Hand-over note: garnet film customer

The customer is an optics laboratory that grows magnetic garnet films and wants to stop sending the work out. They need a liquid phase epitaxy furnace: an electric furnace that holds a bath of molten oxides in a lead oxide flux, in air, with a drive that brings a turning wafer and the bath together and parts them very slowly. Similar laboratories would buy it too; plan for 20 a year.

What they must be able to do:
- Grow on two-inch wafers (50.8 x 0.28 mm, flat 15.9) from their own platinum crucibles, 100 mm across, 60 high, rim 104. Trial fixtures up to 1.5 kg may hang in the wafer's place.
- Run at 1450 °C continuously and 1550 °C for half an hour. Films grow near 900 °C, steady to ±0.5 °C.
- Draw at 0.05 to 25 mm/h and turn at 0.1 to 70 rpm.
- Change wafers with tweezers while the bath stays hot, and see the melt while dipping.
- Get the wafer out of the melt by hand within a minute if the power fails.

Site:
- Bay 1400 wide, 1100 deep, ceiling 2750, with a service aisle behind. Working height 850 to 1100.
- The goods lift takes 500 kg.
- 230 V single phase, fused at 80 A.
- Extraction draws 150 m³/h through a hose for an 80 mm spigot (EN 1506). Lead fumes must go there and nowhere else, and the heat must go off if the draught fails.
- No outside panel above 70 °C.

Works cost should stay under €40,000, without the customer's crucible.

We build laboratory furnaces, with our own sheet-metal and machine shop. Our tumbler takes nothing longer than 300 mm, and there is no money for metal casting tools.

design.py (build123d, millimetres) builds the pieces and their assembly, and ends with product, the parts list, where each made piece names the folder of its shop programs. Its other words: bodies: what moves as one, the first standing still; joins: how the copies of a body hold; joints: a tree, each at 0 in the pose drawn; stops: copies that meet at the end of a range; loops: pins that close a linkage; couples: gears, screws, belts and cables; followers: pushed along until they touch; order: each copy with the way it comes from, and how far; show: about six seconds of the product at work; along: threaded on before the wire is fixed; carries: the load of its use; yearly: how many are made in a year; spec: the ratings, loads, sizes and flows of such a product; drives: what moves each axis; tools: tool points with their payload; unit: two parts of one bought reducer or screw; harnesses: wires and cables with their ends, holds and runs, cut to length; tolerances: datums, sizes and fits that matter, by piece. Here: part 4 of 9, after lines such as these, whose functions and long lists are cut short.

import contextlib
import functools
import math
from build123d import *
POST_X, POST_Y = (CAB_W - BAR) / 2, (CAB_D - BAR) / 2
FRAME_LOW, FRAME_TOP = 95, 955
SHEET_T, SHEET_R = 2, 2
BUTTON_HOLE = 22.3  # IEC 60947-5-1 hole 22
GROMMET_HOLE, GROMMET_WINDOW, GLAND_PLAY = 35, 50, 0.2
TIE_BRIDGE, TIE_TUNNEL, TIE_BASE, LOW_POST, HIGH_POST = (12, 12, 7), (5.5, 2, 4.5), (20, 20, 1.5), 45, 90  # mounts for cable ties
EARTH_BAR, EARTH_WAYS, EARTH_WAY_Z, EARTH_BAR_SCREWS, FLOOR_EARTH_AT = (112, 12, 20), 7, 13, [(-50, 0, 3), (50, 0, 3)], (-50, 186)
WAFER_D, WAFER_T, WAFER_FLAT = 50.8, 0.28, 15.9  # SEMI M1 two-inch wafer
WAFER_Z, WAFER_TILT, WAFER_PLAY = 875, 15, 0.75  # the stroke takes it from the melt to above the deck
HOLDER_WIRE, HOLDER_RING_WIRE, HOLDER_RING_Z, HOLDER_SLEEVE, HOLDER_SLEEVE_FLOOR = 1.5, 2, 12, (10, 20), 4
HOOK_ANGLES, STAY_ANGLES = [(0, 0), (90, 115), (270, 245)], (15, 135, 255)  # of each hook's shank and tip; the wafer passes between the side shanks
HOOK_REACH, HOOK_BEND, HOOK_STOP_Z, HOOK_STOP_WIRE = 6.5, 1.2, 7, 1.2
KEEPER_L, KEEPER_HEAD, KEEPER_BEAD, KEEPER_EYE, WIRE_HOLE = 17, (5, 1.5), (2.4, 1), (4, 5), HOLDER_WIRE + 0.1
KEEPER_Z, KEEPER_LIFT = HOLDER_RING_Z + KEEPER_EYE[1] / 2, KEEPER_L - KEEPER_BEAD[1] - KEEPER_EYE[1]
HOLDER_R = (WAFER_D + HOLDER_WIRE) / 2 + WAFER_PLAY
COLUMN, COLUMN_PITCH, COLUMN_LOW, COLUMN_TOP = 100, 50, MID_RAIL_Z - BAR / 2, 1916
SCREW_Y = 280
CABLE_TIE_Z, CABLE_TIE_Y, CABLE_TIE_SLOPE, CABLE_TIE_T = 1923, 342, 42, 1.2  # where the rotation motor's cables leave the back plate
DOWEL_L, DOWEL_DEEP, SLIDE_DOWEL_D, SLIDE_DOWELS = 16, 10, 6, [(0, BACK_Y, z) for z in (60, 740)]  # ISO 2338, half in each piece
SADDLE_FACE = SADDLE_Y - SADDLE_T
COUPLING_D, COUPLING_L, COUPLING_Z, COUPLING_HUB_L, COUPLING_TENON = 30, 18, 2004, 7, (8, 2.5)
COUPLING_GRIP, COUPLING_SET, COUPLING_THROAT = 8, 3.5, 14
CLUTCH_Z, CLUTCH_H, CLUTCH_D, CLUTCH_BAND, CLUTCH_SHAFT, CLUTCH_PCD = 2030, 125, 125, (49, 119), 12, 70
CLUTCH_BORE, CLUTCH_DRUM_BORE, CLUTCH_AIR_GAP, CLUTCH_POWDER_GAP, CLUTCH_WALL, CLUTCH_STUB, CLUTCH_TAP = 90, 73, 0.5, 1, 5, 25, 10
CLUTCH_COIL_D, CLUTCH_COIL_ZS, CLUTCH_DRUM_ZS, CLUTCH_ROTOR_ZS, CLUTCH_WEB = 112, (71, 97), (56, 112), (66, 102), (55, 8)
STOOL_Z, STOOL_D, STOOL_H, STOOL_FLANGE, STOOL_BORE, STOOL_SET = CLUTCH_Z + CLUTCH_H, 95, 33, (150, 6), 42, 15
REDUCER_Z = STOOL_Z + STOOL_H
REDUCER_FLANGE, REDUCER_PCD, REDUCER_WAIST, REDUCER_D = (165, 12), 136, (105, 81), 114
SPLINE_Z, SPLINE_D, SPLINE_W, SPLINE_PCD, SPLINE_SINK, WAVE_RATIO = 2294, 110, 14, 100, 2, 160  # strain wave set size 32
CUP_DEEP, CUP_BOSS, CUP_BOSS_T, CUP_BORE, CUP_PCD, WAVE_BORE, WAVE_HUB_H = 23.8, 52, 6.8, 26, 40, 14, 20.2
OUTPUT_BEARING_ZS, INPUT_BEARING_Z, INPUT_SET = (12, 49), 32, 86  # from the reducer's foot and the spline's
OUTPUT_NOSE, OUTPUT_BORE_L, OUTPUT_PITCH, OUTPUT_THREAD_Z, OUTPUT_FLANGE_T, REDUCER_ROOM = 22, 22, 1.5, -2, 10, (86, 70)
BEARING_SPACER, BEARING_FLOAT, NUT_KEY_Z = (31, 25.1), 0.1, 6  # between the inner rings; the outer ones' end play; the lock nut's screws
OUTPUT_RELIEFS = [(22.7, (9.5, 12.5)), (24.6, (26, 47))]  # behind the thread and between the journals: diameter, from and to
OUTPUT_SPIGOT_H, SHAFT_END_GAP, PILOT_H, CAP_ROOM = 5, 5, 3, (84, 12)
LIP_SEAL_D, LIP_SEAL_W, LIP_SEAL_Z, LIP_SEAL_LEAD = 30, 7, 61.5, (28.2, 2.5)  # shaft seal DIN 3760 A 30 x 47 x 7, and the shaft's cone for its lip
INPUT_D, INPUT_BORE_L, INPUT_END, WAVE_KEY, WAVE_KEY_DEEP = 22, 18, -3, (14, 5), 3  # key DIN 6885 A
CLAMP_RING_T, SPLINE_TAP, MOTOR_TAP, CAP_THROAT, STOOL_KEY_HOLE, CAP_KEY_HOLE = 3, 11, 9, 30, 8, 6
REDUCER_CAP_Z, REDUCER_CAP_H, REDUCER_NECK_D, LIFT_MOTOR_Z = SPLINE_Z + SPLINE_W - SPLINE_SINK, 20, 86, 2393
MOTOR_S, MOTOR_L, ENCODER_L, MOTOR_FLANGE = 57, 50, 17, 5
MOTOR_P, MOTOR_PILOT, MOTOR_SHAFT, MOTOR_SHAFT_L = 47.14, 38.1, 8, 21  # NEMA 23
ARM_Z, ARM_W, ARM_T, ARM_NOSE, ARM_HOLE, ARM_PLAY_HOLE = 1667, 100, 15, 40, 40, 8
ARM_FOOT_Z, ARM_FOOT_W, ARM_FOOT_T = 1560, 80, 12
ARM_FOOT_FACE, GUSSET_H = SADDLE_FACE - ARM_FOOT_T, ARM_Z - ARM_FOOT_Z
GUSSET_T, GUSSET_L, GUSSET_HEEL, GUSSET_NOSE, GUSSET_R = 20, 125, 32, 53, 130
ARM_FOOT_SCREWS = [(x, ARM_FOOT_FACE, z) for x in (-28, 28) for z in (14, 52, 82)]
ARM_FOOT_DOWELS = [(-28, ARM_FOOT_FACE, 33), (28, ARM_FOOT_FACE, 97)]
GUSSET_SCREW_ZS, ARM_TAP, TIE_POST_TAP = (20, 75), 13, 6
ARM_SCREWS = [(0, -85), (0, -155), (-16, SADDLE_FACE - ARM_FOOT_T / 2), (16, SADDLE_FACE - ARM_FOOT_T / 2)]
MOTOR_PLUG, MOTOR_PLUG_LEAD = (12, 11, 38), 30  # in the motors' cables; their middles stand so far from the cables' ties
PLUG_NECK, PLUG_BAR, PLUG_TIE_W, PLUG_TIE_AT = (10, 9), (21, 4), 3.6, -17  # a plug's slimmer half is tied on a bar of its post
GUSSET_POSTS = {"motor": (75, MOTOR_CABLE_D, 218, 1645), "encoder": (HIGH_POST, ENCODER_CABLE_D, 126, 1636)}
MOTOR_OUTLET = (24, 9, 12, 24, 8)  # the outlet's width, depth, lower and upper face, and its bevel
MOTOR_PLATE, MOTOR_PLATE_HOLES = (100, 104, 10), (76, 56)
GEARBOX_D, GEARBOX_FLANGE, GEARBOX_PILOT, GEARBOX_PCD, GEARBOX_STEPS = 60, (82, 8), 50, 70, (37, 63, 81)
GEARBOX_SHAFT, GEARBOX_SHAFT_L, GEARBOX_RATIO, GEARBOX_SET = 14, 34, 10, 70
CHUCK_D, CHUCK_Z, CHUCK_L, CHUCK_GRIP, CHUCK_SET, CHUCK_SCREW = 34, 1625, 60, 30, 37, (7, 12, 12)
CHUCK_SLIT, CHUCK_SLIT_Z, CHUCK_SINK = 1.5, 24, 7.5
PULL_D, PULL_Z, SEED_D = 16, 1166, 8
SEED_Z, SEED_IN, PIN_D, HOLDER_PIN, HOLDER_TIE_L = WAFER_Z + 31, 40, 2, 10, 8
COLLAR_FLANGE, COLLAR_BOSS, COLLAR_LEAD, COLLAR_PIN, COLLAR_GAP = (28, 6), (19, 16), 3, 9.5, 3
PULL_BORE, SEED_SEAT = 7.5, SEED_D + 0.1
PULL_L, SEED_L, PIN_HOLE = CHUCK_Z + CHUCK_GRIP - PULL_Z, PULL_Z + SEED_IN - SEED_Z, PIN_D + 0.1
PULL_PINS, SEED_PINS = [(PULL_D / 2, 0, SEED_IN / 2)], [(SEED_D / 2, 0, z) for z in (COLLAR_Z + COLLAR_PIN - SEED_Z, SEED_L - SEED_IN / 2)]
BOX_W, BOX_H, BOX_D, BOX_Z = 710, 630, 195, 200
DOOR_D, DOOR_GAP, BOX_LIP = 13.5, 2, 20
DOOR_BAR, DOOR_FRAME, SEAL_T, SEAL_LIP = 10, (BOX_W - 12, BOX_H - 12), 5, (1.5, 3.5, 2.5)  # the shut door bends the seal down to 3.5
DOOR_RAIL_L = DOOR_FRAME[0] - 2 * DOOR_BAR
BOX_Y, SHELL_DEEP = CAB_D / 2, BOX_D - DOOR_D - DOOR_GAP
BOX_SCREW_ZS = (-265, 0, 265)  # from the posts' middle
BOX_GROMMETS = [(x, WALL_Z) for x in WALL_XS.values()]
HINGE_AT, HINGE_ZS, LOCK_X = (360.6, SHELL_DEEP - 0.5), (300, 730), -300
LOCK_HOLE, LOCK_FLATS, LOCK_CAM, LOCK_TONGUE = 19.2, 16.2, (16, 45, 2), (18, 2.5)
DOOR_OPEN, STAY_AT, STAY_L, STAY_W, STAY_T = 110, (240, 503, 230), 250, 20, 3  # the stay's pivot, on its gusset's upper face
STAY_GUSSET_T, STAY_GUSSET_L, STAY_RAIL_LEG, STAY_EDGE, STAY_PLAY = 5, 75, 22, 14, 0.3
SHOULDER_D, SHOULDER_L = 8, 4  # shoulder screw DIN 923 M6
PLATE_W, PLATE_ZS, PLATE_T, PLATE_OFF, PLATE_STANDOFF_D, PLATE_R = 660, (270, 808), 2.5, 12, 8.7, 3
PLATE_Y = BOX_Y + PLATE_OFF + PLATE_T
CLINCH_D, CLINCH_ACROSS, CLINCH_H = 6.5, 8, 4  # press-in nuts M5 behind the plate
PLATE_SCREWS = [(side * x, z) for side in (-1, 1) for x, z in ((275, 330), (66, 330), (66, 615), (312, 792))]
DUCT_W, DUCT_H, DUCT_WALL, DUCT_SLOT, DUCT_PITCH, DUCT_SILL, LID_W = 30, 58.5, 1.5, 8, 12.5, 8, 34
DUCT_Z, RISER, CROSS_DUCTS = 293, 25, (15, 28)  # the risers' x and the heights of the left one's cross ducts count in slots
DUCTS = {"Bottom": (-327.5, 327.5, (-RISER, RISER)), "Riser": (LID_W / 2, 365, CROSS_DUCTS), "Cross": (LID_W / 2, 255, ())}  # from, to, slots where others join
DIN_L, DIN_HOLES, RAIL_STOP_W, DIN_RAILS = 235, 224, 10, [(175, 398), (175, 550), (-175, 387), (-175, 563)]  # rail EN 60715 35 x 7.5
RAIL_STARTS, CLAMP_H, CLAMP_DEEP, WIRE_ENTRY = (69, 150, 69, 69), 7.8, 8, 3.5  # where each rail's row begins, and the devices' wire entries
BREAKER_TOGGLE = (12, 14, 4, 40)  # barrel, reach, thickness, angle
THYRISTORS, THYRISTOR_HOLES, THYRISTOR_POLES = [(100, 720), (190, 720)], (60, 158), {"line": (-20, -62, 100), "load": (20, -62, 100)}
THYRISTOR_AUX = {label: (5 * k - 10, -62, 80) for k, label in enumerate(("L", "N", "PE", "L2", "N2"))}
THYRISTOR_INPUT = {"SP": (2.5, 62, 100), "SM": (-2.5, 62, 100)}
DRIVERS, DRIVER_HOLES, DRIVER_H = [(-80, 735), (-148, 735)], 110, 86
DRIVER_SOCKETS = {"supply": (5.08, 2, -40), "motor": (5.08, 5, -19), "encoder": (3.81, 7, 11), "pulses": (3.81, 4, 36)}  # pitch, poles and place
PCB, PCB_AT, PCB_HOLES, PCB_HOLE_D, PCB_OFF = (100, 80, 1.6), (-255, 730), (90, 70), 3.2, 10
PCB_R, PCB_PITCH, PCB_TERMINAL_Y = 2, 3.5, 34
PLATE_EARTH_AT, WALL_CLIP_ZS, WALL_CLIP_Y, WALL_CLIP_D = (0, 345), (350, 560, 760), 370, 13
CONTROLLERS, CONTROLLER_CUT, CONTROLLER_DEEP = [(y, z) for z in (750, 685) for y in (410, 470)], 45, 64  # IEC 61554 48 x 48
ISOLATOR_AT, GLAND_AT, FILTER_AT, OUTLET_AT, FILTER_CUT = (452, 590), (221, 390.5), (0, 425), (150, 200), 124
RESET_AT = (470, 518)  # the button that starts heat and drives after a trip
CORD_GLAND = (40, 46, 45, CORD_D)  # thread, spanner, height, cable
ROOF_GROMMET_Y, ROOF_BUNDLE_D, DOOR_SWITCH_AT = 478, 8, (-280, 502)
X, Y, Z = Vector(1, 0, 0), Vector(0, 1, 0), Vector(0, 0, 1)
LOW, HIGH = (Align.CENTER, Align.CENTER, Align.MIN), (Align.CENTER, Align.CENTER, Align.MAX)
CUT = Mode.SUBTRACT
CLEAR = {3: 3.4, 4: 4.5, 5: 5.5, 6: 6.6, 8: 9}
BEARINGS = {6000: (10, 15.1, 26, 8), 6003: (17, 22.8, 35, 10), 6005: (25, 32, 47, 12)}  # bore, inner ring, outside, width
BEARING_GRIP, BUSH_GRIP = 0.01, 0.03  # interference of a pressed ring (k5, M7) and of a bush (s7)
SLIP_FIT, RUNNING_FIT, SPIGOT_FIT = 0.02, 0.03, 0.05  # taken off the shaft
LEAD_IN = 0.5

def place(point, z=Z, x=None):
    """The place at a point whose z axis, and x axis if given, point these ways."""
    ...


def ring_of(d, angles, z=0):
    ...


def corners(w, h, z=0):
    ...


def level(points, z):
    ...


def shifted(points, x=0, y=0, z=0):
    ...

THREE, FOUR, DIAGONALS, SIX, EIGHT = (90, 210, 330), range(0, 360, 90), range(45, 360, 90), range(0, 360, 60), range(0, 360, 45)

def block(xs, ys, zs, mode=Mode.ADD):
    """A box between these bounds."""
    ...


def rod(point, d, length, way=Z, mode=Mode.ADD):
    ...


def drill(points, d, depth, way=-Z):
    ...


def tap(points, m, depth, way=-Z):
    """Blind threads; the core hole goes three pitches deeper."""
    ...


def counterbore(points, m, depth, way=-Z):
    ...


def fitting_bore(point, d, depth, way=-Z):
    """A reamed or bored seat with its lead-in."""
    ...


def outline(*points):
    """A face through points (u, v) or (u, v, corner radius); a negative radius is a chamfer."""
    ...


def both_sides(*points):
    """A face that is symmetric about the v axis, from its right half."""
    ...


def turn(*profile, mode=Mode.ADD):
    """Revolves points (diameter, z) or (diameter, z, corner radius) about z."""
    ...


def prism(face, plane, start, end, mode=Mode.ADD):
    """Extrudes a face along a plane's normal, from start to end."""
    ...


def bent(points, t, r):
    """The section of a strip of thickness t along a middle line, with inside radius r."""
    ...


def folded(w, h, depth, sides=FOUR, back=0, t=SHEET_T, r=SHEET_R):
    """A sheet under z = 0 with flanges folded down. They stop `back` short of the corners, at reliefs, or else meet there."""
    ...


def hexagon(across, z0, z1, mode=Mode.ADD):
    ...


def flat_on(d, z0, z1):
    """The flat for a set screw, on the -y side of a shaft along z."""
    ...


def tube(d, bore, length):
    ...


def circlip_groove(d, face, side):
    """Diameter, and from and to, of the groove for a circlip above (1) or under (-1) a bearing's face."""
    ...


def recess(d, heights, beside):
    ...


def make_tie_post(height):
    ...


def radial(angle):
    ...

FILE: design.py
def make_clutch_drum():
    """The input: the reducer turns it inside the yoke."""
    with BuildPart() as drum:
        (low, high), d, throat, top = CLUTCH_DRUM_ZS, CLUTCH_BORE - 2 * CLUTCH_AIR_GAP, CLUTCH_SHAFT + 0.2, CLUTCH_H + CLUTCH_STUB
        floor, ceiling, lip = low + CLUTCH_WALL, high - CLUTCH_WALL, CLUTCH_DRUM_BORE - 2 * CLUTCH_POWDER_GAP + CLUTCH_AIR_GAP
        turn((throat, low), (d, low), (d, high), (CLUTCH_SHAFT, high), (CLUTCH_SHAFT, top, -LEAD_IN), (0, top),
             (0, ceiling), (lip, ceiling), (lip, floor), (throat, floor))
        recess(CLUTCH_DRUM_BORE, CLUTCH_ROTOR_ZS, lip)  # holds the powder
        flat_on(CLUTCH_SHAFT, top - 18, top)
    return drum.part


def make_clutch_powder():
    """As the coil's field packs it between drum and rotor; without current it lies loose, and the handwheel turns the screw alone."""
    with BuildPart() as powder:
        low, high = CLUTCH_ROTOR_ZS
        rod((0, 0, low), CLUTCH_DRUM_BORE, high - low)
        Hole(CLUTCH_DRUM_BORE / 2 - CLUTCH_POWDER_GAP)
    return powder.part


def make_clutch_rotor():
    """The output, coupled to the ball screw."""
    with BuildPart() as rotor:
        (low, high), (rim, web), d = CLUTCH_ROTOR_ZS, CLUTCH_WEB, CLUTCH_DRUM_BORE - 2 * CLUTCH_POWDER_GAP
        end, under, over = COUPLING_Z + COUPLING_L - COUPLING_GRIP - CLUTCH_Z, (low + high - web) / 2, (low + high + web) / 2
        turn((0, end), (CLUTCH_SHAFT, end, -LEAD_IN), (CLUTCH_SHAFT, under), (rim, under), (rim, low), (d, low), (d, high), (rim, high), (rim, over), (0, over))
        flat_on(CLUTCH_SHAFT, end, end + 12)
    return rotor.part


def make_reducer_stool():
    with BuildPart() as stool:
        (d, t), spigot = STOOL_FLANGE, BEARINGS[6005][2] - SPIGOT_FIT
        turn((STOOL_BORE, 0, -LEAD_IN), (STOOL_D, 0, -LEAD_IN), (STOOL_D, STOOL_H - t, 2), (d, STOOL_H - t, -LEAD_IN), (d, STOOL_H, -LEAD_IN),
             (spigot, STOOL_H), (spigot, STOOL_H + PILOT_H, -LEAD_IN), (STOOL_BORE, STOOL_H + PILOT_H))
        counterbore(ring_of(CLUTCH_PCD, DIAGONALS, STOOL_H), 5, STOOL_H)
        drill(ring_of(REDUCER_PCD, DIAGONALS, STOOL_H), 6, t)  # M6
        drill([(0, 0, STOOL_SET)], STOOL_KEY_HOLE, STOOL_D, -Y)  # a key reaches the output shaft's set screw here
    return stool.part


SPLINE_SEAT, OUTPUT_TOP, INPUT_SHOULDER = SPLINE_Z - REDUCER_Z, SPLINE_Z - CUP_DEEP - REDUCER_Z, INPUT_BEARING_Z + BEARINGS[6003][3]
BEARING_SPACER_Z = OUTPUT_BEARING_ZS[0] + BEARINGS[6005][3]
BEARING_SPACER_L = OUTPUT_BEARING_ZS[1] - BEARING_SPACER_Z
HOUSING_GROOVES = [circlip_groove(47, BEARING_SPACER_Z + BEARING_FLOAT, 1), circlip_groove(47, OUTPUT_BEARING_ZS[1], -1)]
INPUT_GROOVE, CAP_GROOVE = circlip_groove(17, INPUT_BEARING_Z, -1), circlip_groove(35, SPLINE_Z + INPUT_BEARING_Z - REDUCER_CAP_Z, -1)
WAVE_GROOVE = circlip_groove(WAVE_BORE, 0, -1)


def make_reducer_housing():
    """One bore H7 takes the seal, both bearings and the stool's spigot; two circlips between the outer rings locate the shaft."""
    with BuildPart() as housing:
        (flange, t), (waist, step), (room, floor), bore, rim = REDUCER_FLANGE, REDUCER_WAIST, REDUCER_ROOM, BEARINGS[6005][2], SPLINE_SEAT + SPLINE_SINK
        turn((bore, 0, -1), (flange, 0, -LEAD_IN), (flange, t, -LEAD_IN), (waist, t), (waist, step), (REDUCER_D, step), (REDUCER_D, rim, -0.3), (SPLINE_D, rim, -0.3),
             (SPLINE_D, SPLINE_SEAT), (room, SPLINE_SEAT, -LEAD_IN), (room, floor, 2), (bore, floor, -1))
        for groove in HOUSING_GROOVES:
            recess(*groove, bore)
        counterbore(ring_of(REDUCER_PCD, DIAGONALS, t), 6, t)
        tap(ring_of(SPLINE_PCD, SIX, SPLINE_SEAT), 5, SPLINE_TAP)
        drill([(0, 0, NUT_KEY_Z)], CAP_KEY_HOLE, flange, Y)  # a key reaches the lock nut's screws here, one by one as the shaft is turned
    return housing.part


def make_bearing_spacer():
    """The lock nut clamps it and both inner rings against the shaft's shoulder, so that none of its force goes through the balls."""
    return tube(*BEARING_SPACER, BEARING_SPACER_L)


def make_output_shaft():
    """z = 0 is the reducer's foot."""
    with BuildPart() as shaft:
        m, _, _, width = BEARINGS[6005]
        journal, spigot, low, under = m + BEARING_GRIP, CUP_BORE - SLIP_FIT, SHAFT_END_GAP - STOOL_H, OUTPUT_TOP - OUTPUT_FLANGE_T
        lower, shoulder, (nose, cone) = OUTPUT_BEARING_ZS[0], OUTPUT_BEARING_ZS[1] + width, LIP_SEAL_LEAD
        turn((0, low), (OUTPUT_NOSE, low, -LEAD_IN), (OUTPUT_NOSE, OUTPUT_THREAD_Z), (m, OUTPUT_THREAD_Z, -1.2), (m, lower),  # M25 x 1.5
             (journal, lower), (journal, shoulder), (nose, shoulder), (LIP_SEAL_D, shoulder + cone), (LIP_SEAL_D, under, 2), (CUP_BOSS, under, -LEAD_IN),
             (CUP_BOSS, OUTPUT_TOP, -LEAD_IN), (spigot, OUTPUT_TOP), (spigot, OUTPUT_TOP + OUTPUT_SPIGOT_H, -LEAD_IN), (0, OUTPUT_TOP + OUTPUT_SPIGOT_H))
        for relief in OUTPUT_RELIEFS:
            recess(*relief, m + 1)
        fitting_bore((0, 0, low), CLUTCH_SHAFT, OUTPUT_BORE_L, Z)  # H7
        drill([(0, 0, low)], CLUTCH_SHAFT - 0.2, OUTPUT_BORE_L + 2, Z)
        drill([(0, 0, STOOL_SET - STOOL_H)], 4, journal, -Y)  # M4
        drill(ring_of(CUP_PCD, EIGHT, OUTPUT_TOP), 5, OUTPUT_FLANGE_T)  # M5
    return shaft.part


def make_lip_seal():
    """Keeps the gears' grease from the clutch below; its open side faces up. Its lip is drawn as the shaft spreads it."""
    with BuildPart() as seal:
        d, outside, w = LIP_SEAL_D, BEARINGS[6005][2], LIP_SEAL_W
        turn((d + 3, 0), (outside, 0, -0.6), (outside, w, -0.6), (outside - 4.6, w), (outside - 4.6, 2), (d + 4.2, 2), (d + 4.2, 5.3), (d + 5, 5.6),
             (d + 5, w - 0.4), (d + 3.2, w - 0.4), (d, w - 2), (d + 3, 2))
        with Locations((0, 0, w - 2.4)):
            Torus(d / 2 + 2.4, 0.5)  # the garter spring
    return seal.part


def make_clamp_ring():
    """Spreads the screws' load on the flexspline's boss."""
    with BuildPart() as ring:
        add(tube(CUP_BOSS, CUP_BORE + 2, CLAMP_RING_T))
        drill(ring_of(CUP_PCD, EIGHT, CLAMP_RING_T), CLEAR[5], CLAMP_RING_T)
    return ring.part


def make_circular_spline():
    with BuildPart() as ring:
        add(tube(SPLINE_D, 81.44, SPLINE_W))
        with PolarLocations(SPLINE_PCD / 2, 12):
            Hole(CLEAR[5] / 2)
    return ring.part


def make_flexspline():
    with BuildPart() as cup:
        low = -CUP_DEEP
        turn((CUP_BORE, low), (CUP_BOSS, low), (CUP_BOSS, low + 0.5), (72.9, low + 0.5), (79.7, low + 3.9), (79.7, -1), (80.7, 0), (80.7, SPLINE_W), (77.8, SPLINE_W),
             (77.8, low + 4.4), (71.9, low + 1.5), (CUP_BOSS, low + 1.5), (CUP_BOSS, low + CUP_BOSS_T), (CUP_BORE, low + CUP_BOSS_T))
        with PolarLocations(CUP_PCD / 2, 8):
            Hole(CLEAR[5] / 2)
    return cup.part


def make_wave_generator():
    with BuildPart() as plug:
        turn((WAVE_BORE, 0), (77.2, 0), (77.2, SPLINE_W - 0.3), (31.4, SPLINE_W - 0.3), (31.4, WAVE_HUB_H), (WAVE_BORE, WAVE_HUB_H))
        block((-WAVE_KEY[1] / 2, WAVE_KEY[1] / 2), (-WAVE_BORE / 2 - 2.3, 0), (0, WAVE_HUB_H), CUT)
    return plug.part


def make_wave_key():
    """It lies in the input shaft's -y side."""
    with BuildPart() as key:
        with BuildSketch(Plane.XZ.offset(WAVE_BORE / 2 - WAVE_KEY_DEEP)):
            with Locations((0, WAVE_HUB_H / 2)):
                SlotOverall(*WAVE_KEY, rotation=90)
        extrude(amount=WAVE_KEY[1])
    return key.part


def make_input_shaft():
    """z = 0 is the circular spline's seat."""
    with BuildPart() as shaft:
        journal, seat, top = BEARINGS[6003][0] + BEARING_GRIP, WAVE_BORE - SLIP_FIT, LIFT_MOTOR_Z - SPLINE_Z - SHAFT_END_GAP
        turn((0, INPUT_END), (seat, INPUT_END, -LEAD_IN), (seat, WAVE_HUB_H), (journal, WAVE_HUB_H, -0.3), (journal, INPUT_SHOULDER),
             (INPUT_D, INPUT_SHOULDER, -0.3), (INPUT_D, top, -LEAD_IN), (0, top))
        recess(*INPUT_GROOVE, INPUT_D)
        recess(*WAVE_GROOVE, INPUT_D)
        fitting_bore((0, 0, top), MOTOR_SHAFT, INPUT_BORE_L)  # H7
        drill([(0, 0, top)], MOTOR_SHAFT - 0.2, INPUT_BORE_L + 2)
        drill([(0, 0, INPUT_SET)], 4, INPUT_D, -Y)  # M4
        add(make_wave_key(), mode=CUT)
    return shaft.part


def make_reducer_cap():
    with BuildPart() as cap:
        bore, (room, ceiling) = BEARINGS[6003][2] - BEARING_GRIP, CAP_ROOM
        top, seat, pilot = LIFT_MOTOR_Z - REDUCER_CAP_Z, SPLINE_Z + INPUT_SHOULDER - REDUCER_CAP_Z, MOTOR_PILOT + 0.1
        turn((SPLINE_D, 0, -0.3), (REDUCER_D, 0, -0.3), (REDUCER_D, REDUCER_CAP_H, -1), (REDUCER_NECK_D, REDUCER_CAP_H, 1), (REDUCER_NECK_D, top, -LEAD_IN),
             (pilot, top, -0.3), (pilot, top - PILOT_H), (CAP_THROAT, top - PILOT_H), (CAP_THROAT, seat), (bore, seat),
             (bore, ceiling, -1), (room, ceiling, 2), (room, SPLINE_SINK), (SPLINE_D, SPLINE_SINK))
        recess(*CAP_GROOVE, CAP_THROAT)
        counterbore(ring_of(SPLINE_PCD, SIX, REDUCER_CAP_H), 5, REDUCER_CAP_H)
        tap(corners(MOTOR_P, MOTOR_P, top), 4, MOTOR_TAP)
        drill([(0, 0, SPLINE_Z + INPUT_SET - REDUCER_CAP_Z)], CAP_KEY_HOLE, REDUCER_NECK_D, -Y)  # a key reaches the input shaft's set screw here
    return cap.part


def motor_section():
    with BuildSketch(mode=Mode.PRIVATE) as section:
        Rectangle(MOTOR_S, MOTOR_S)
        with GridLocations(MOTOR_S, MOTOR_S, 2, 2):
            RectangleRounded(18, 18, 4, mode=CUT)  # room for the screws
    return section.face()


def make_motor_body():
    """Stands on its flange at z = 0, the shaft down; the cables leave toward +y."""
    with BuildPart() as motor:
        Box(MOTOR_S, MOTOR_S, MOTOR_FLANGE, align=LOW)
        fillet(motor.edges().filter_by(Axis.Z), 4)
        extrude(motor_section(), MOTOR_L)
        Cylinder(MOTOR_PILOT / 2, 1.6, align=HIGH)
        (wide, deep, low, high, bevel), back = MOTOR_OUTLET, MOTOR_S / 2
        prism(outline((back, low), (back + deep - bevel, low), (back + deep, low + bevel), (back + deep, high), (back, high)), Plane.YZ, -wide / 2, wide / 2)
        drill(corners(MOTOR_P, MOTOR_P, MOTOR_FLANGE), 5.1, MOTOR_FLANGE)
        drill([(0, 0, 41)], MOTOR_SHAFT + 0.1, MOTOR_L)
    return motor.part


def make_motor_encoder():
    with BuildPart() as encoder:
        with Locations((0, 0, MOTOR_L)):
            Box(MOTOR_S, MOTOR_S, ENCODER_L, align=LOW)
        chamfer(encoder.edges().filter_by(Axis.Z), 9)
        with GridLocations(MOTOR_P, MOTOR_P, 2, 2):
            Hole(4)
    return encoder.part


def make_motor_shaft():
    with BuildPart() as shaft:
        rod((0, 0, -MOTOR_SHAFT_L), MOTOR_SHAFT, MOTOR_SHAFT_L + 40)
        flat_on(MOTOR_SHAFT, -MOTOR_SHAFT_L, 15 - MOTOR_SHAFT_L)
    return shaft.part


# ================================================================ arm and rotation
def make_arm_foot():
    with BuildPart() as foot:
        block((-ARM_FOOT_W / 2, ARM_FOOT_W / 2), (ARM_FOOT_FACE, SADDLE_FACE), (0, GUSSET_H))
        counterbore(ARM_FOOT_SCREWS, 6, ARM_FOOT_T, Y)
        drill(ARM_FOOT_DOWELS, SLIDE_DOWEL_D, ARM_FOOT_T, Y)
        counterbore([(0, SADDLE_FACE, z) for z in GUSSET_SCREW_ZS], 6, ARM_FOOT_T, -Y)
        tap(level(ARM_SCREWS[2:], GUSSET_H), 5, ARM_TAP)
    return foot.part


GUSSET_POST_TAPS = [(-GUSSET_T / 2, y - SCREW_Y, z - ARM_FOOT_Z) for *_, y, z in GUSSET_POSTS.values()]


def make_gusset():
    with BuildPart() as gusset:
        back, nose = ARM_FOOT_FACE, ARM_FOOT_FACE - GUSSET_L
        with BuildSketch(Plane.YZ):
            with BuildLine():
                Polyline((back - GUSSET_HEEL, 0), (back, 0), (back, GUSSET_H), (nose, GUSSET_H), (nose, GUSSET_H - GUSSET_NOSE))
                RadiusArc((nose, GUSSET_H - GUSSET_NOSE), (back - GUSSET_HEEL, 0), GUSSET_R)
            make_face()
        extrude(amount=GUSSET_T / 2, both=True)
        tap([(0, back, z) for z in GUSSET_SCREW_ZS], 6, ARM_TAP, -Y)
        tap(level(ARM_SCREWS[:2], GUSSET_H), 5, ARM_TAP)
        tap(GUSSET_POST_TAPS, 5, TIE_POST_TAP, X)
    return gusset.part


def make_arm():
    """Its z axis is the rod's."""
    with BuildPart() as arm:
        block((-ARM_W / 2, ARM_W / 2), (-ARM_NOSE, SCREW_Y + SADDLE_FACE), (0, ARM_T))
        chamfer(arm.edges().filter_by(Axis.Z).group_by(Axis.Y)[0], 1)
        Hole(ARM_HOLE / 2)
        drill(corners(*MOTOR_PLATE_HOLES, ARM_T), ARM_PLAY_HOLE, ARM_T)  # wide, so that the rod can be centred over the cover
        counterbore(shifted(ARM_SCREWS, y=SCREW_Y, z=ARM_T), 5, ARM_T)
    return arm.part


def make_motor_plate():
    with BuildPart() as plate:
        t = MOTOR_PLATE[2]
        Box(*MOTOR_PLATE, align=LOW)
        chamfer(plate.edges().filter_by(Axis.Z), 1)
        fitting_bore((0, 0, t), GEARBOX_PILOT, t)  # H7 for the gearbox's pilot
        drill(corners(*MOTOR_PLATE_HOLES, t), 6, t)  # M6
        drill(ring_of(GEARBOX_PCD, FOUR, t), 5, t)  # M5
    return plate.part


def make_gearbox_case():
    with BuildPart() as case:
        (flange, t), bore, top = GEARBOX_FLANGE, GEARBOX_SHAFT + 0.1, GEARBOX_STEPS[0]
        seam = [(GEARBOX_D, 16), (GEARBOX_D - 2, 17), (GEARBOX_D, 18)]
        turn((bore, -3), (GEARBOX_PILOT - 0.03, -3), (GEARBOX_PILOT - 0.03, 0), (flange, 0), (flange, t), (GEARBOX_D, t), *seam, (GEARBOX_D, top), (bore, top))
        drill(ring_of(GEARBOX_PCD, FOUR, t), CLEAR[5], t)
    return case.part


def make_gearbox_adapter():
    with BuildPart() as adapter:
        low, step, top = GEARBOX_STEPS
        with Locations((0, 0, step)):
            Box(GEARBOX_D, GEARBOX_D, top - step, align=LOW)
        chamfer(adapter.edges().filter_by(Axis.Z), 5)
        rod((0, 0, low), GEARBOX_D - 1, step - low)
        drill([(0, 0, top)], 20.2, top)
        drill([(0, 0, top)], MOTOR_PILOT + 0.1, 3)
        drill(corners(MOTOR_P, MOTOR_P, top), 4, 10)
        drill([(0, 0, GEARBOX_SET)], 6, GEARBOX_D, -Y)
    return adapter.part


def make_gearbox_shaft():
    with BuildPart() as shaft:
        rod((0, 0, -GEARBOX_SHAFT_L), GEARBOX_SHAFT - 0.02, GEARBOX_SHAFT_L + GEARBOX_STEPS[0])
        flat_on(GEARBOX_SHAFT, -GEARBOX_SHAFT_L, -8)
    return shaft.part


def make_gearbox_hub():
    with BuildPart() as hub:
        low, _, top = GEARBOX_STEPS
        rod((0, 0, low + 0.1), 20, top - low - 5)
        drill([(0, 0, top)], MOTOR_SHAFT, MOTOR_SHAFT_L + 1)
        drill([(0, 0, GEARBOX_SET)], 4, 10, -Y)
    return hub.part


def make_motor_plug(cable):
    """Plug and socket, latched together; the cable runs along z."""
    with BuildPart() as plug:
        wide, high, long = MOTOR_PLUG
        Box(wide, high, long / 2, align=LOW)
        Box(*PLUG_NECK, long / 2, align=HIGH)
        fillet(plug.edges().filter_by(Axis.Z), 1)
        prism(outline((wide / 2 - 1, -10), (wide / 2 + 2, -10), (wide / 2 + 1, 6), (wide / 2 - 1, 6)), Plane.XZ, -2, 2)
        Hole(cable / 2 + 0.2)
    return plug.part


def make_plug_post(height, cable):
    with BuildPart() as post:
        add(make_tie_post(height))
        (reach, t), top = PLUG_BAR, height + (cable - PLUG_NECK[0]) / 2
        block((TIE_BRIDGE[0] / 2, reach), (-PLUG_NECK[1] / 2, PLUG_NECK[1] / 2), (top - t, top))
    return post.part


def make_plug_tie():
    with BuildPart() as tie:
        with BuildSketch(Plane.XY.offset(PLUG_TIE_AT)), Locations((-PLUG_BAR[1] / 2, 0)):
            high, wide = PLUG_NECK[0] + PLUG_BAR[1], PLUG_NECK[1]
            RectangleRounded(high + 2 * CABLE_TIE_T, wide + 2 * CABLE_TIE_T, CABLE_TIE_T)
            Rectangle(high, wide, mode=CUT)
        extrude(amount=PLUG_TIE_W)
    return tie.part


def make_chuck():
    """Its lower end is slit along and half across, so that the screw on the +y side clamps the pull rod."""
    with BuildPart() as chuck:
        Cylinder(CHUCK_D / 2, CHUCK_L, align=LOW)
        chamfer(chuck.edges().filter_by(GeomType.CIRCLE), 0.8)
        fitting_bore((0, 0, CHUCK_L), GEARBOX_SHAFT, CHUCK_L)
        fitting_bore((0, 0, 0), PULL_D, CHUCK_GRIP, Z)
        block((-CHUCK_SLIT / 2, CHUCK_SLIT / 2), (-CHUCK_D, CHUCK_D), (0, CHUCK_SLIT_Z + CHUCK_SLIT), CUT)
        block((-CHUCK_D, CHUCK_D), (0, CHUCK_D), (CHUCK_SLIT_Z, CHUCK_SLIT_Z + CHUCK_SLIT), CUT)
        drill([CHUCK_SCREW], 4, CHUCK_D, -X)  # M4
        drill([CHUCK_SCREW], CLEAR[4], CHUCK_SCREW[0], -X)
        drill([CHUCK_SCREW], CHUCK_SINK, CHUCK_D, X)
        drill([(0, 0, CHUCK_SET)], 5, CHUCK_D, -Y)  # M5
    return chuck.part


def make_pull_rod():
    """The seed rod is cemented and pinned in its ground socket for good."""
    with BuildPart() as part:
        turn((SEED_SEAT, 0), (PULL_D, 0), (PULL_D, PULL_L), (PULL_BORE, PULL_L), (PULL_BORE, SEED_IN), (SEED_SEAT, SEED_IN))
        drill(PULL_PINS, PIN_HOLE, PULL_D, -X)
    return part.part


def make_seed_rod():
    with BuildPart() as part:
        Cylinder(SEED_D / 2, SEED_L, align=LOW)
        drill(SEED_PINS, PIN_HOLE, SEED_D, -X)
        drill([(SEED_D / 2, 0, HOLDER_PIN)], WIRE_HOLE, SEED_D, -X)
    return part.part


def collar_blank(bore):
    with BuildPart(mode=Mode.PRIVATE) as blank:
        (d, t), (boss, high) = COLLAR_FLANGE, COLLAR_BOSS
        turn((bore, 0), (d, 0, -1), (d, t, -LEAD_IN), (boss, t), (boss, high, -COLLAR_LEAD), (bore, high))
    return blank.part


def make_rod_collar():
    """Cemented and pinned on the seed rod. Its flange lifts the port cap, and its boss centres it."""
    with BuildPart() as collar:
        add(collar_blank(SEED_SEAT))
        drill([(COLLAR_BOSS[0] / 2, 0, COLLAR_PIN)], PIN_HOLE, COLLAR_BOSS[0], -X)
    return collar.part


def make_holder_tie():
    """Soft platinum wire through the holder's sleeve and the seed rod, with both ends bent down."""
    with BuildPart() as tie:
        half = HOLDER_SLEEVE[0] / 2 + HOLDER_WIRE
        with BuildLine(Plane.XZ):
            FilletPolyline((-half, -HOLDER_TIE_L), (-half, 0), (half, 0), (half, -HOLDER_TIE_L), radius=HOOK_BEND)
        with BuildSketch(Plane((-half, 0, -HOLDER_TIE_L))):
            Circle(HOLDER_WIRE / 2)
        sweep()
    return tie.part

def make_wafer_keeper():
    """Hangs by its head in the holder's eye, down past the side hooks, and bars the way by which the wafer came in.
    Tweezers lift it; the bead at its foot keeps it in the eye."""
    with BuildPart() as keeper:
        (d, t), (bead, high) = KEEPER_HEAD, KEEPER_BEAD
        turn((0, -KEEPER_L), (bead, -KEEPER_L, 0.5), (bead, high - KEEPER_L), (HOLDER_WIRE, high - KEEPER_L), (HOLDER_WIRE, 0), (d, 0), (d, t, 0.5), (0, t))
    return keeper.part


def make_cross_pin():
    with BuildPart() as pin:
        Cylinder(PIN_D / 2, PULL_D)
    return pin.part


def make_substrate_holder():
    """Platinum wire: a sleeve, three stays, a ring and three hooks. In the melt the wafer floats level against the upper stops;
    out of it, it drops into the long hook and drains, with its centre at the origin."""
    with BuildPart() as holder:
        sleeve, tilt = SEED_Z - WAFER_Z, Rot(0, WAFER_TILT, 0)
        rod((0, 0, sleeve - HOLDER_SLEEVE_FLOOR), *HOLDER_SLEEVE)
        for at, toward in HOOK_ANGLES:
            out, inside = radial(at) * HOLDER_R, radial(toward) * (HOLDER_R - HOOK_REACH)
            root, (heel, tip) = out + Z * HOLDER_RING_Z, [(tilt * Pos(p - Z * (HOLDER_WIRE / 2))).position for p in (out, inside)]
            shank = heel - root
            with BuildLine():
                FilletPolyline(root, heel, tip, radius=HOOK_BEND)
            with BuildSketch(Plane(root, shank.cross(tip - heel), shank)):
                Circle(HOLDER_WIRE / 2)
            sweep()
            rod(root + shank * ((HOOK_STOP_Z - root.Z) / shank.Z), HOOK_STOP_WIRE, (inside - out).length, inside - out)
        for angle in STAY_ANGLES:
            foot = radial(angle) * HOLDER_R + Z * HOLDER_RING_Z
            stay = Z * (sleeve - HOLDER_SLEEVE_FLOOR / 2) + radial(angle) * (SEED_D / 4) - foot
            rod(foot, HOLDER_WIRE, stay.length, stay)
        with BuildSketch(Plane((-HOLDER_R, 0, HOLDER_RING_Z), -X, Y)):
            Circle(HOLDER_RING_WIRE / 2)
        revolve(axis=Axis.Z, revolution_arc=359.5)  # its ends are welded to the keeper's eye
        rod((-HOLDER_R, 0, KEEPER_Z), *KEEPER_EYE, -Z)
        drill([(-HOLDER_R, 0, KEEPER_Z)], WIRE_HOLE, KEEPER_EYE[1])
        drill([(0, 0, sleeve)], SEED_SEAT, HOLDER_SLEEVE[1], Z)
        drill([(SEED_D, 0, sleeve + HOLDER_PIN)], WIRE_HOLE, 2 * SEED_D, -X)
    return holder.part


def make_substrate():
    with BuildPart() as wafer:
        Cylinder(WAFER_D / 2, WAFER_T, align=LOW)
        block((-WAFER_D, -math.sqrt(WAFER_D ** 2 - WAFER_FLAT ** 2) / 2), (-WAFER_D, WAFER_D), (0, WAFER_T), CUT)
    return wafer.part


# ================================================================ electrical box
COLUMN_NOTCH = COLUMN / 2 + 1
POST_Z = (FRAME_LOW + FRAME_TOP) / 2
END_W, END_D = BOX_W - 2 * SHEET_T, SHELL_DEEP - SHEET_T
END_Y = BOX_Y + SHEET_T + END_D / 2
DOOR_SWITCH_SCREWS = [(-11, 0, 6), (11, 0, 6)]
DOOR_SWITCH_HOLES = [(x - DOOR_SWITCH_AT[0], DOOR_SWITCH_AT[1] - END_Y, 0) for x, _, _ in DOOR_SWITCH_SCREWS]


def make_box_shell():
    """Front wall, sides and door lips; the origin is the middle of its lower front edge."""
    with BuildPart() as shell:
        side, lip, front, rear = (BOX_W - SHEET_T) / 2, BOX_W / 2 - BOX_LIP, SHEET_T / 2, SHELL_DEEP - SHEET_T / 2
        extrude(bent([(-lip, rear), (-side, rear), (-side, front), (side, front), (side, rear), (lip, rear)], SHEET_T, SHEET_R), BOX_H)
        block((-COLUMN_NOTCH, COLUMN_NOTCH), (0, SHEET_T), (COLUMN_LOW - 1 - BOX_Z, BOX_H), CUT)
        drill([(x, 0, POST_Z + z - BOX_Z) for x in (-POST_X, POST_X) for z in BOX_SCREW_ZS], CLEAR[6], SHEET_T, Y)
        drill([(x, 0, z - BOX_Z) for x, z in PLATE_SCREWS], PLATE_STANDOFF_D, SHEET_T, Y)  # for clinch standoffs
        drill([(x, 0, z - BOX_Z) for x, z in BOX_GROMMETS], GROMMET_HOLE, SHEET_T, Y)
        with BuildSketch(Plane.YZ.offset(BOX_W / 2)):
            with Locations(*[(y - BOX_Y, z - BOX_Z) for y, z in CONTROLLERS]):
                Rectangle(CONTROLLER_CUT, CONTROLLER_CUT)
            with Locations(*[(y - BOX_Y, z - BOX_Z) for y, z in (ISOLATOR_AT, RESET_AT)]):
                Circle(BUTTON_HOLE / 2)
        extrude(amount=-SHEET_T, mode=CUT)
    return shell.part


def box_end():
    """Roof or floor, welded into the shell, with a lip for the door's seal."""
    folded(END_W, END_D, BOX_LIP, (90,), BOX_LIP + 1)
    for side in (-1, 1):
        block((side * END_W / 2, side * (END_W / 2 - BOX_LIP)), (END_D / 2 - SHEET_T - SHEET_R, END_D / 2), (-SHEET_T, 0), CUT)
        block((side * END_W / 2, side * (END_W / 2 - SHEET_R)), (-END_D / 2, SHEET_R - END_D / 2), (-SHEET_T, 0), CUT)


def make_box_roof():
    with BuildPart() as roof_sheet:
        box_end()
        block((-COLUMN_NOTCH, COLUMN_NOTCH), (-END_D / 2, BOX_Y + COLUMN + 1 - END_Y), (-SHEET_T, 0), CUT)
        drill([(0, ROOF_GROMMET_Y - END_Y)], GROMMET_HOLE, SHEET_T)
    return roof_sheet.part


def make_box_floor():
    """Drawn from below, so that its x is the machine's -x."""
    with BuildPart() as floor:
        box_end()
        with BuildSketch():
            with Locations((-FILTER_AT[0], FILTER_AT[1] - END_Y)):
                Rectangle(FILTER_CUT, FILTER_CUT)
            with Locations((-GLAND_AT[0], GLAND_AT[1] - END_Y)):
                Circle((CORD_GLAND[0] + GLAND_PLAY) / 2)
        extrude(amount=-SHEET_T, mode=CUT)
        drill(DOOR_SWITCH_HOLES, CLEAR[4], SHEET_T)
    return floor.part


def make_box_door():
    """Drawn from behind the machine, so that its x is the machine's -x."""
    with BuildPart() as door:
        folded(BOX_W, BOX_H, DOOR_D)
        with BuildSketch():
            with Locations((-LOCK_X, 0)):
                Circle(LOCK_HOLE / 2)
                Rectangle(2 * LOCK_HOLE, LOCK_FLATS, mode=Mode.INTERSECT)
            with Locations((-OUTLET_AT[0], OUTLET_AT[1])):
                Rectangle(FILTER_CUT, FILTER_CUT)
        extrude(amount=-SHEET_T, mode=CUT)
    return door.part


def door_bar(length):
    """A side of the frame that stiffens the door and carries its seal."""
    with BuildPart() as bar:
        Box(DOOR_BAR, DOOR_BAR, length)
    return bar.part


def make_door_stile():
    return door_bar(DOOR_FRAME[1])


def make_door_rail():
    return door_bar(DOOR_RAIL_L)


def make_door_seal():
    """At its free height. The shut door bends its lip, which takes far less force than squeezing foam."""
    with BuildPart() as seal:
        (w, h), z, (foot, root, tip) = DOOR_FRAME, -SHEET_T - DOOR_BAR, SEAL_LIP
        section = outline((0, 0), (DOOR_BAR, 0), (DOOR_BAR, foot), (1 + tip, SEAL_T), (1, SEAL_T), (DOOR_BAR - root, foot), (0, foot))
        with BuildLine(Plane.XY.offset(z)):
            Polyline((0, -h / 2), (w / 2, -h / 2), (w / 2, h / 2), (-w / 2, h / 2), (-w / 2, -h / 2), close=True)
        sweep(Plane((0, -h / 2, z), Y, -X) * section, transition=Transition.RIGHT)
    return seal.part


def make_hinge_pin_half():
    with BuildPart() as half:
        turn((0, -30), (12, -30, 4.3), (12, 0.5), (7, 0.5), (7, 21), (5, 22), (0, 22))
        block((BOX_W / 2 - HINGE_AT[0], 0), (-7, -2.5), (-25, -1))  # the ridge for the weld
    return half.part


def make_hinge_socket_half():
    with BuildPart() as half:
        turn((7.2, 0.5), (12, 0.5), (12, 30, 4.3), (0, 30), (0, 23), (7.2, 23))
        block((BOX_W / 2 - HINGE_AT[0], -2), (3.5, 7), (2, 25))
    return half.part


HINGE, STAY_PIVOT, STAY_GAP = Vector(HINGE_AT[0], BOX_Y + HINGE_AT[1], 0), Vector(STAY_AT), (SHOULDER_L - STAY_T) / 2
STAY_SWUNG = (STAY_PIVOT - HINGE).rotate(Axis.Z, DOOR_OPEN) + HINGE - STAY_PIVOT  # where the open door sees the pivot
STAY_SLOT = (-STAY_L - SHOULDER_D, round(STAY_SWUNG.X - math.sqrt(STAY_L ** 2 - STAY_SWUNG.Y ** 2) + SHOULDER_D / 2, 1))


def make_stay_gusset():
    """Welded into the shell's corner on the hinge side; its origin is the stay's pivot."""
    with BuildPart() as gusset:
        wall, lip = BOX_W / 2 - SHEET_T - STAY_PIVOT.X, BOX_Y + SHELL_DEEP - SHEET_T - STAY_PIVOT.Y
        extrude(outline((wall, lip, -2 * SHEET_R), (-STAY_EDGE, lip, 5), (-STAY_EDGE, -STAY_EDGE, 5), (wall - BOX_LIP, lip - STAY_GUSSET_L, 5), (wall, lip - STAY_GUSSET_L)), -STAY_GUSSET_T)
        Hole(3)  # M6
    return gusset.part


def make_stay_link():
    with BuildPart() as link:
        with BuildSketch():
            with Locations((-STAY_L / 2, 0)):
                SlotCenterToCenter(STAY_L, STAY_W)
        extrude(amount=STAY_T)
        Hole((SHOULDER_D + STAY_PLAY) / 2)
        drill([(-STAY_L, 0, STAY_T)], 6 + STAY_PLAY, STAY_T)
    return link.part


def make_stay_rail():
    """Welded on the door; the end of its slot stops the link's screw, and so the door."""
    with BuildPart() as rail:
        (start, end), mid, back = STAY_SLOT, STAY_T / 2, BOX_Y + BOX_D - SHEET_T - STAY_T / 2 - STAY_PIVOT.Y
        prism(bent([(-STAY_EDGE, mid), (back, mid), (back, STAY_RAIL_LEG)], STAY_T, STAY_T), Plane.YZ, start - STAY_EDGE, round(end) + STAY_EDGE)
        with BuildSketch():
            with Locations(((start + end) / 2, 0)):
                SlotOverall(end - start, SHOULDER_D + STAY_PLAY)
        extrude(amount=STAY_T, mode=CUT)
    return rail.part


def make_shoulder_screw():
    """Its shoulder seats on z = 0."""
    with BuildPart() as screw:
        turn((0, -9), (6, -9, -0.6), (6, 0), (SHOULDER_D, 0), (SHOULDER_D, SHOULDER_L), (13, SHOULDER_L), (13, SHOULDER_L + 3.1, 0.8), (0, SHOULDER_L + 3.1))
        block((-7, 7), (-0.8, 0.8), (SHOULDER_L + 1.5, SHOULDER_L + 3.1), CUT)
    return screw.part


LOCK_L = DOOR_D + DOOR_GAP + SHEET_T  # the cam lies behind the shell's lip


def make_lock_barrel():
    with BuildPart() as barrel:
        Cylinder(9.5, LOCK_L - 0.2, align=HIGH)
        Box(19, 16, 2 * LOCK_L, mode=Mode.INTERSECT)
        turn((0, 0), (23, 0), (23, 1.5), (21, 2.5), (0, 2.5))
        Hole(6.55)
    return barrel.part


def make_lock_plug():
    with BuildPart() as plug:
        rod((0, 0, -LOCK_L), 13, LOCK_L + 2.5)
        block((-1.2, 1.2), (-4, 4), (-12, 2.5), CUT)
    return plug.part


def make_lock_cam():
    """The edges of its tongue are bent back, so that it rides up the lip and draws the door onto the seal."""
    with BuildPart() as cam:
        (w, reach, t), (tongue, ramp) = LOCK_CAM, LOCK_TONGUE
        mid = -LOCK_L - t / 2
        prism(outline((-w / 2, -w / 2, 7), (reach - tongue, -w / 2), (reach - tongue, w / 2), (-w / 2, w / 2, 7)), Plane.XY, -LOCK_L - t, -LOCK_L)
        prism(bent([(-w / 2, mid - ramp), (-3, mid), (3, mid), (w / 2, mid - ramp)], t, t), Plane.YZ, reach - tongue, reach)
        hexagon(8, -LOCK_L - t - 3.5, -LOCK_L - t)
    return cam.part


def on_plate(x, z, lift=0):
    """A place on the mounting plate, which is seen from behind the machine."""
    return place((x, PLATE_Y + lift, z), Y, -X)


def on_duct(across, up, lift=0):
    """A place on the ducts' middle lines, counted in slots."""
    return on_plate(across * DUCT_PITCH, DUCT_Z + up * DUCT_PITCH, lift)


def duct_screws(start, end, _):
    count = math.ceil((end - start) / 350) + 1
    return [(start + 40 + k * (end - start - 80) / (count - 1), 0, DUCT_WALL) for k in range(count)]


def plate_spots(places, offsets=((0, 0),)):
    """Points round places on the mounting plate, in its own coordinates."""
    return [(on_plate(0, PLATE_ZS[0], -PLATE_T).inverse() * location * Pos(*offset[:2])).position for location in places for offset in offsets]


def plate_places(centres):
    return [on_plate(*centre) for centre in centres]


DUCT_PLACES = {"Bottom": [on_duct(0, 0)], "Riser": [on_duct(side * RISER, 0) * Rot(0, 0, 90) for side in (1, -1)],
               "Cross": [on_duct(-RISER, up) * Rot(0, 0, 180) for up in CROSS_DUCTS]}
DIN_SCREWS, DRIVER_SCREWS = [(side * DIN_HOLES / 2, 0, 1) for side in (-1, 1)], [(0, side * DRIVER_HOLES / 2, 3) for side in (-1, 1)]
PLATE_NUTS = [*plate_spots(plate_places(DIN_RAILS), DIN_SCREWS), *plate_spots(plate_places(THYRISTORS), corners(*THYRISTOR_HOLES)),
              *plate_spots(plate_places(DRIVERS), DRIVER_SCREWS), *plate_spots(plate_places([PLATE_EARTH_AT]), EARTH_BAR_SCREWS),
              *[spot for name, duct in DUCTS.items() for spot in plate_spots(DUCT_PLACES[name], duct_screws(*duct))]]
PLATE_STANDOFFS, STANDOFF_D = plate_spots(plate_places([PCB_AT]), corners(*PCB_HOLES)), 4.2


def make_mounting_plate():
    """Its x is the machine's -x, its y the height above the lower edge."""
    with BuildPart() as plate:
        top, notch = PLATE_ZS[1] - PLATE_ZS[0], COLUMN_NOTCH + 3
        extrude(both_sides((PLATE_W / 2, 0, PLATE_R), (PLATE_W / 2, top, PLATE_R), (notch, top, PLATE_R), (notch, COLUMN_LOW - 4 - PLATE_ZS[0], PLATE_R)), PLATE_T)
        drill(plate_spots(plate_places(PLATE_SCREWS)), CLEAR[6], PLATE_T)
        drill(PLATE_NUTS, CLINCH_D, PLATE_T)
        drill(PLATE_STANDOFFS, STANDOFF_D, PLATE_T)
    return plate.part


def make_clinch_nut():
    """Its hexagon lies behind the plate, under z = 0."""
    with BuildPart() as nut:
        hexagon(CLINCH_ACROSS, -CLINCH_H, 0)
        Cylinder(CLINCH_D / 2, PLATE_T, align=LOW)
        Hole(5 / 2)
    return nut.part


def make_duct(start, end, joints, gaps):
    """Slotted wiring duct along x; its fingers are broken out where another duct joins, and where thick cables pass."""
    with BuildPart() as duct:
        half, bead = DUCT_W / 2, DUCT_H - 2
        prism(both_sides((half, 0), (half, bead), (half + 0.5, bead), (half, DUCT_H), (half - DUCT_WALL, DUCT_H), (half - DUCT_WALL, DUCT_WALL)), Plane.YZ, start, end)
        with Locations(*[(k * DUCT_PITCH, 0, DUCT_SILL) for k in range(math.ceil(start / DUCT_PITCH + 0.5), math.floor(end / DUCT_PITCH + 0.5))]):
            Box(DUCT_SLOT, LID_W, DUCT_H, align=LOW, mode=CUT)
        for k in joints:
            block((k * DUCT_PITCH - half, k * DUCT_PITCH + half), (-LID_W, LID_W), (DUCT_WALL, DUCT_H), CUT)
        for first, last, walls in gaps:
            for wall in walls:
                block((first * DUCT_PITCH, last * DUCT_PITCH), (0, wall * LID_W), (DUCT_SILL, DUCT_H), CUT)
        drill(duct_screws(start, end, joints), CLEAR[5], DUCT_WALL)
    return duct.part


def make_duct_lid(start, end, _):
    with BuildPart() as lid:
        half, bead = DUCT_W / 2, DUCT_H - 2
        prism(both_sides((half + 0.5, DUCT_H), (half + 0.5, bead), (half, bead), (half + 1, bead - 2), (LID_W / 2, bead - 2), (LID_W / 2, DUCT_H + DUCT_WALL)), Plane.YZ, start, end)
    return lid.part


def make_din_rail():
    with BuildPart() as rail:
        prism(both_sides((13.5, 0), (13.5, 6.5), (17.5, 6.5), (17.5, 7.5), (12.5, 7.5), (12.5, 1)), Plane.YZ, -DIN_L / 2, DIN_L / 2)
        drill(DIN_SCREWS, CLEAR[5], 1)
    return rail.part


def make_rail_device(w, h, deep, nose, shoulder, poles, tiers):
    """A device on a 35 mm rail that runs along x; its terminals lie at +y and -y, in tiers, and each takes one wire."""
    with BuildPart() as device:
        Box(w, h, shoulder + 5.5, align=LOW)
        Box(w, nose, deep + 5.5, align=LOW)
        block((-w, w), (-16, 16), (0, 5.5), CUT)
        block((-w, w), (-17.6, 17.6), (4.3, 5.5), CUT)
        entry = min(0.8 * w / poles, CLAMP_H)
        with Locations(*[(0, 0, depth) for depth in tiers]), GridLocations(w / poles, h, poles, 2):
            Box(entry, 2 * CLAMP_DEEP, entry, mode=CUT)
        with Locations((0, 0, shoulder + 5.5)), GridLocations(w / poles, h - CLAMP_DEEP, poles, 2):
            Cylinder(min(0.3 * w / poles, 3), 4, mode=CUT)  # the clamping screws' wells
    return device.part


def make_comb(w, h, *sizes):
    """It feeds the second small breaker from the first; its pins are clamped in their front tier."""
    with BuildPart() as comb:
        poles, (depth, _) = sizes[-2:]
        block((-w, w), (-h / 2 - 5, -h / 2), (depth - 5, depth + 5))
        with Locations((0, -h / 2, depth)), GridLocations(w / poles, 0, 2 * poles, 1):
            Box(0.8 * w / poles, CLAMP_DEEP, 2, align=(Align.CENTER, Align.MIN, Align.CENTER))
    return comb.part


def make_breaker(w, h, deep, *sizes):
    """Its toggle stands at on."""
    with BuildPart() as breaker:
        add(make_rail_device(w, h, deep, *sizes))
        (barrel, reach, thick, angle), wide = BREAKER_TOGGLE, w - 6
        rod((-wide / 2, 0, deep + 4), barrel, wide, X)
        with Locations(Pos(0, 0, deep + 4) * Rot(-angle, 0, 0)):
            Box(wide - 2, thick, reach, align=LOW)
    return breaker.part


def make_rail_stop():
    """Its screw bears on the rail's floor and draws its lips up under the flanges."""
    with BuildPart() as stop:
        prism(both_sides((17.6, 5.7), (17.6, 4.5), (16, 4.5), (16, 0), (24, 0), (24, 14), (10, 25)), Plane.YZ, -RAIL_STOP_W / 2, RAIL_STOP_W / 2)
        Hole(1.5)
        drill([(0, 0, 25)], CLEAR[3], 11)
    return stop.part


def make_thyristor_unit():
    with BuildPart() as unit:
        Box(88, 170, 3, align=LOW)
        with GridLocations(12, 0, 8, 1):
            Box(3, 144, 70, align=LOW)  # heat sink
        block((-44, 44), (-62, 62), (70, 130))
        drill(THYRISTOR_POLES.values(), CLAMP_H, CLAMP_DEEP, Y)
        drill(THYRISTOR_AUX.values(), WIRE_ENTRY, CLAMP_DEEP, Y)  # its own supply, by which it times the firing
        drill(THYRISTOR_INPUT.values(), WIRE_ENTRY, CLAMP_DEEP, -Y)  # 4 to 20 mA
        drill(corners(*THYRISTOR_HOLES, 3), CLEAR[5], 3)
    return unit.part


def make_stepper_driver():
    with BuildPart() as driver:
        Box(34, 122, 3, align=LOW)
        Box(34, 98, 76, align=LOW)
        block((-6, 6), (-48, 48), (76, DRIVER_H))
        for pitch, poles, y in DRIVER_SOCKETS.values():  # headers for plug-in terminals
            with Locations((0, y, DRIVER_H)):
                Box(1.7 * pitch, pitch * poles + 0.4, CLAMP_DEEP, align=HIGH, mode=CUT)
        drill(DRIVER_SCREWS, CLEAR[5], 3)
    return driver.part


def make_interface_board():
    """Drawn bare. As built it carries eight terminal blocks, the transistors and diodes for clutch and brake, and the scale's 5 V regulator,
    and takes the limit sensors and the scale to the controller. Both coils get their 24 V by the enable terminal, through the safety relay."""
    with BuildPart() as board:
        with BuildSketch():
            RectangleRounded(*PCB[:2], PCB_R)
            with GridLocations(*PCB_HOLES, 2, 2):
                Circle(PCB_HOLE_D / 2, mode=CUT)
        extrude(amount=PCB[2])
    return board.part
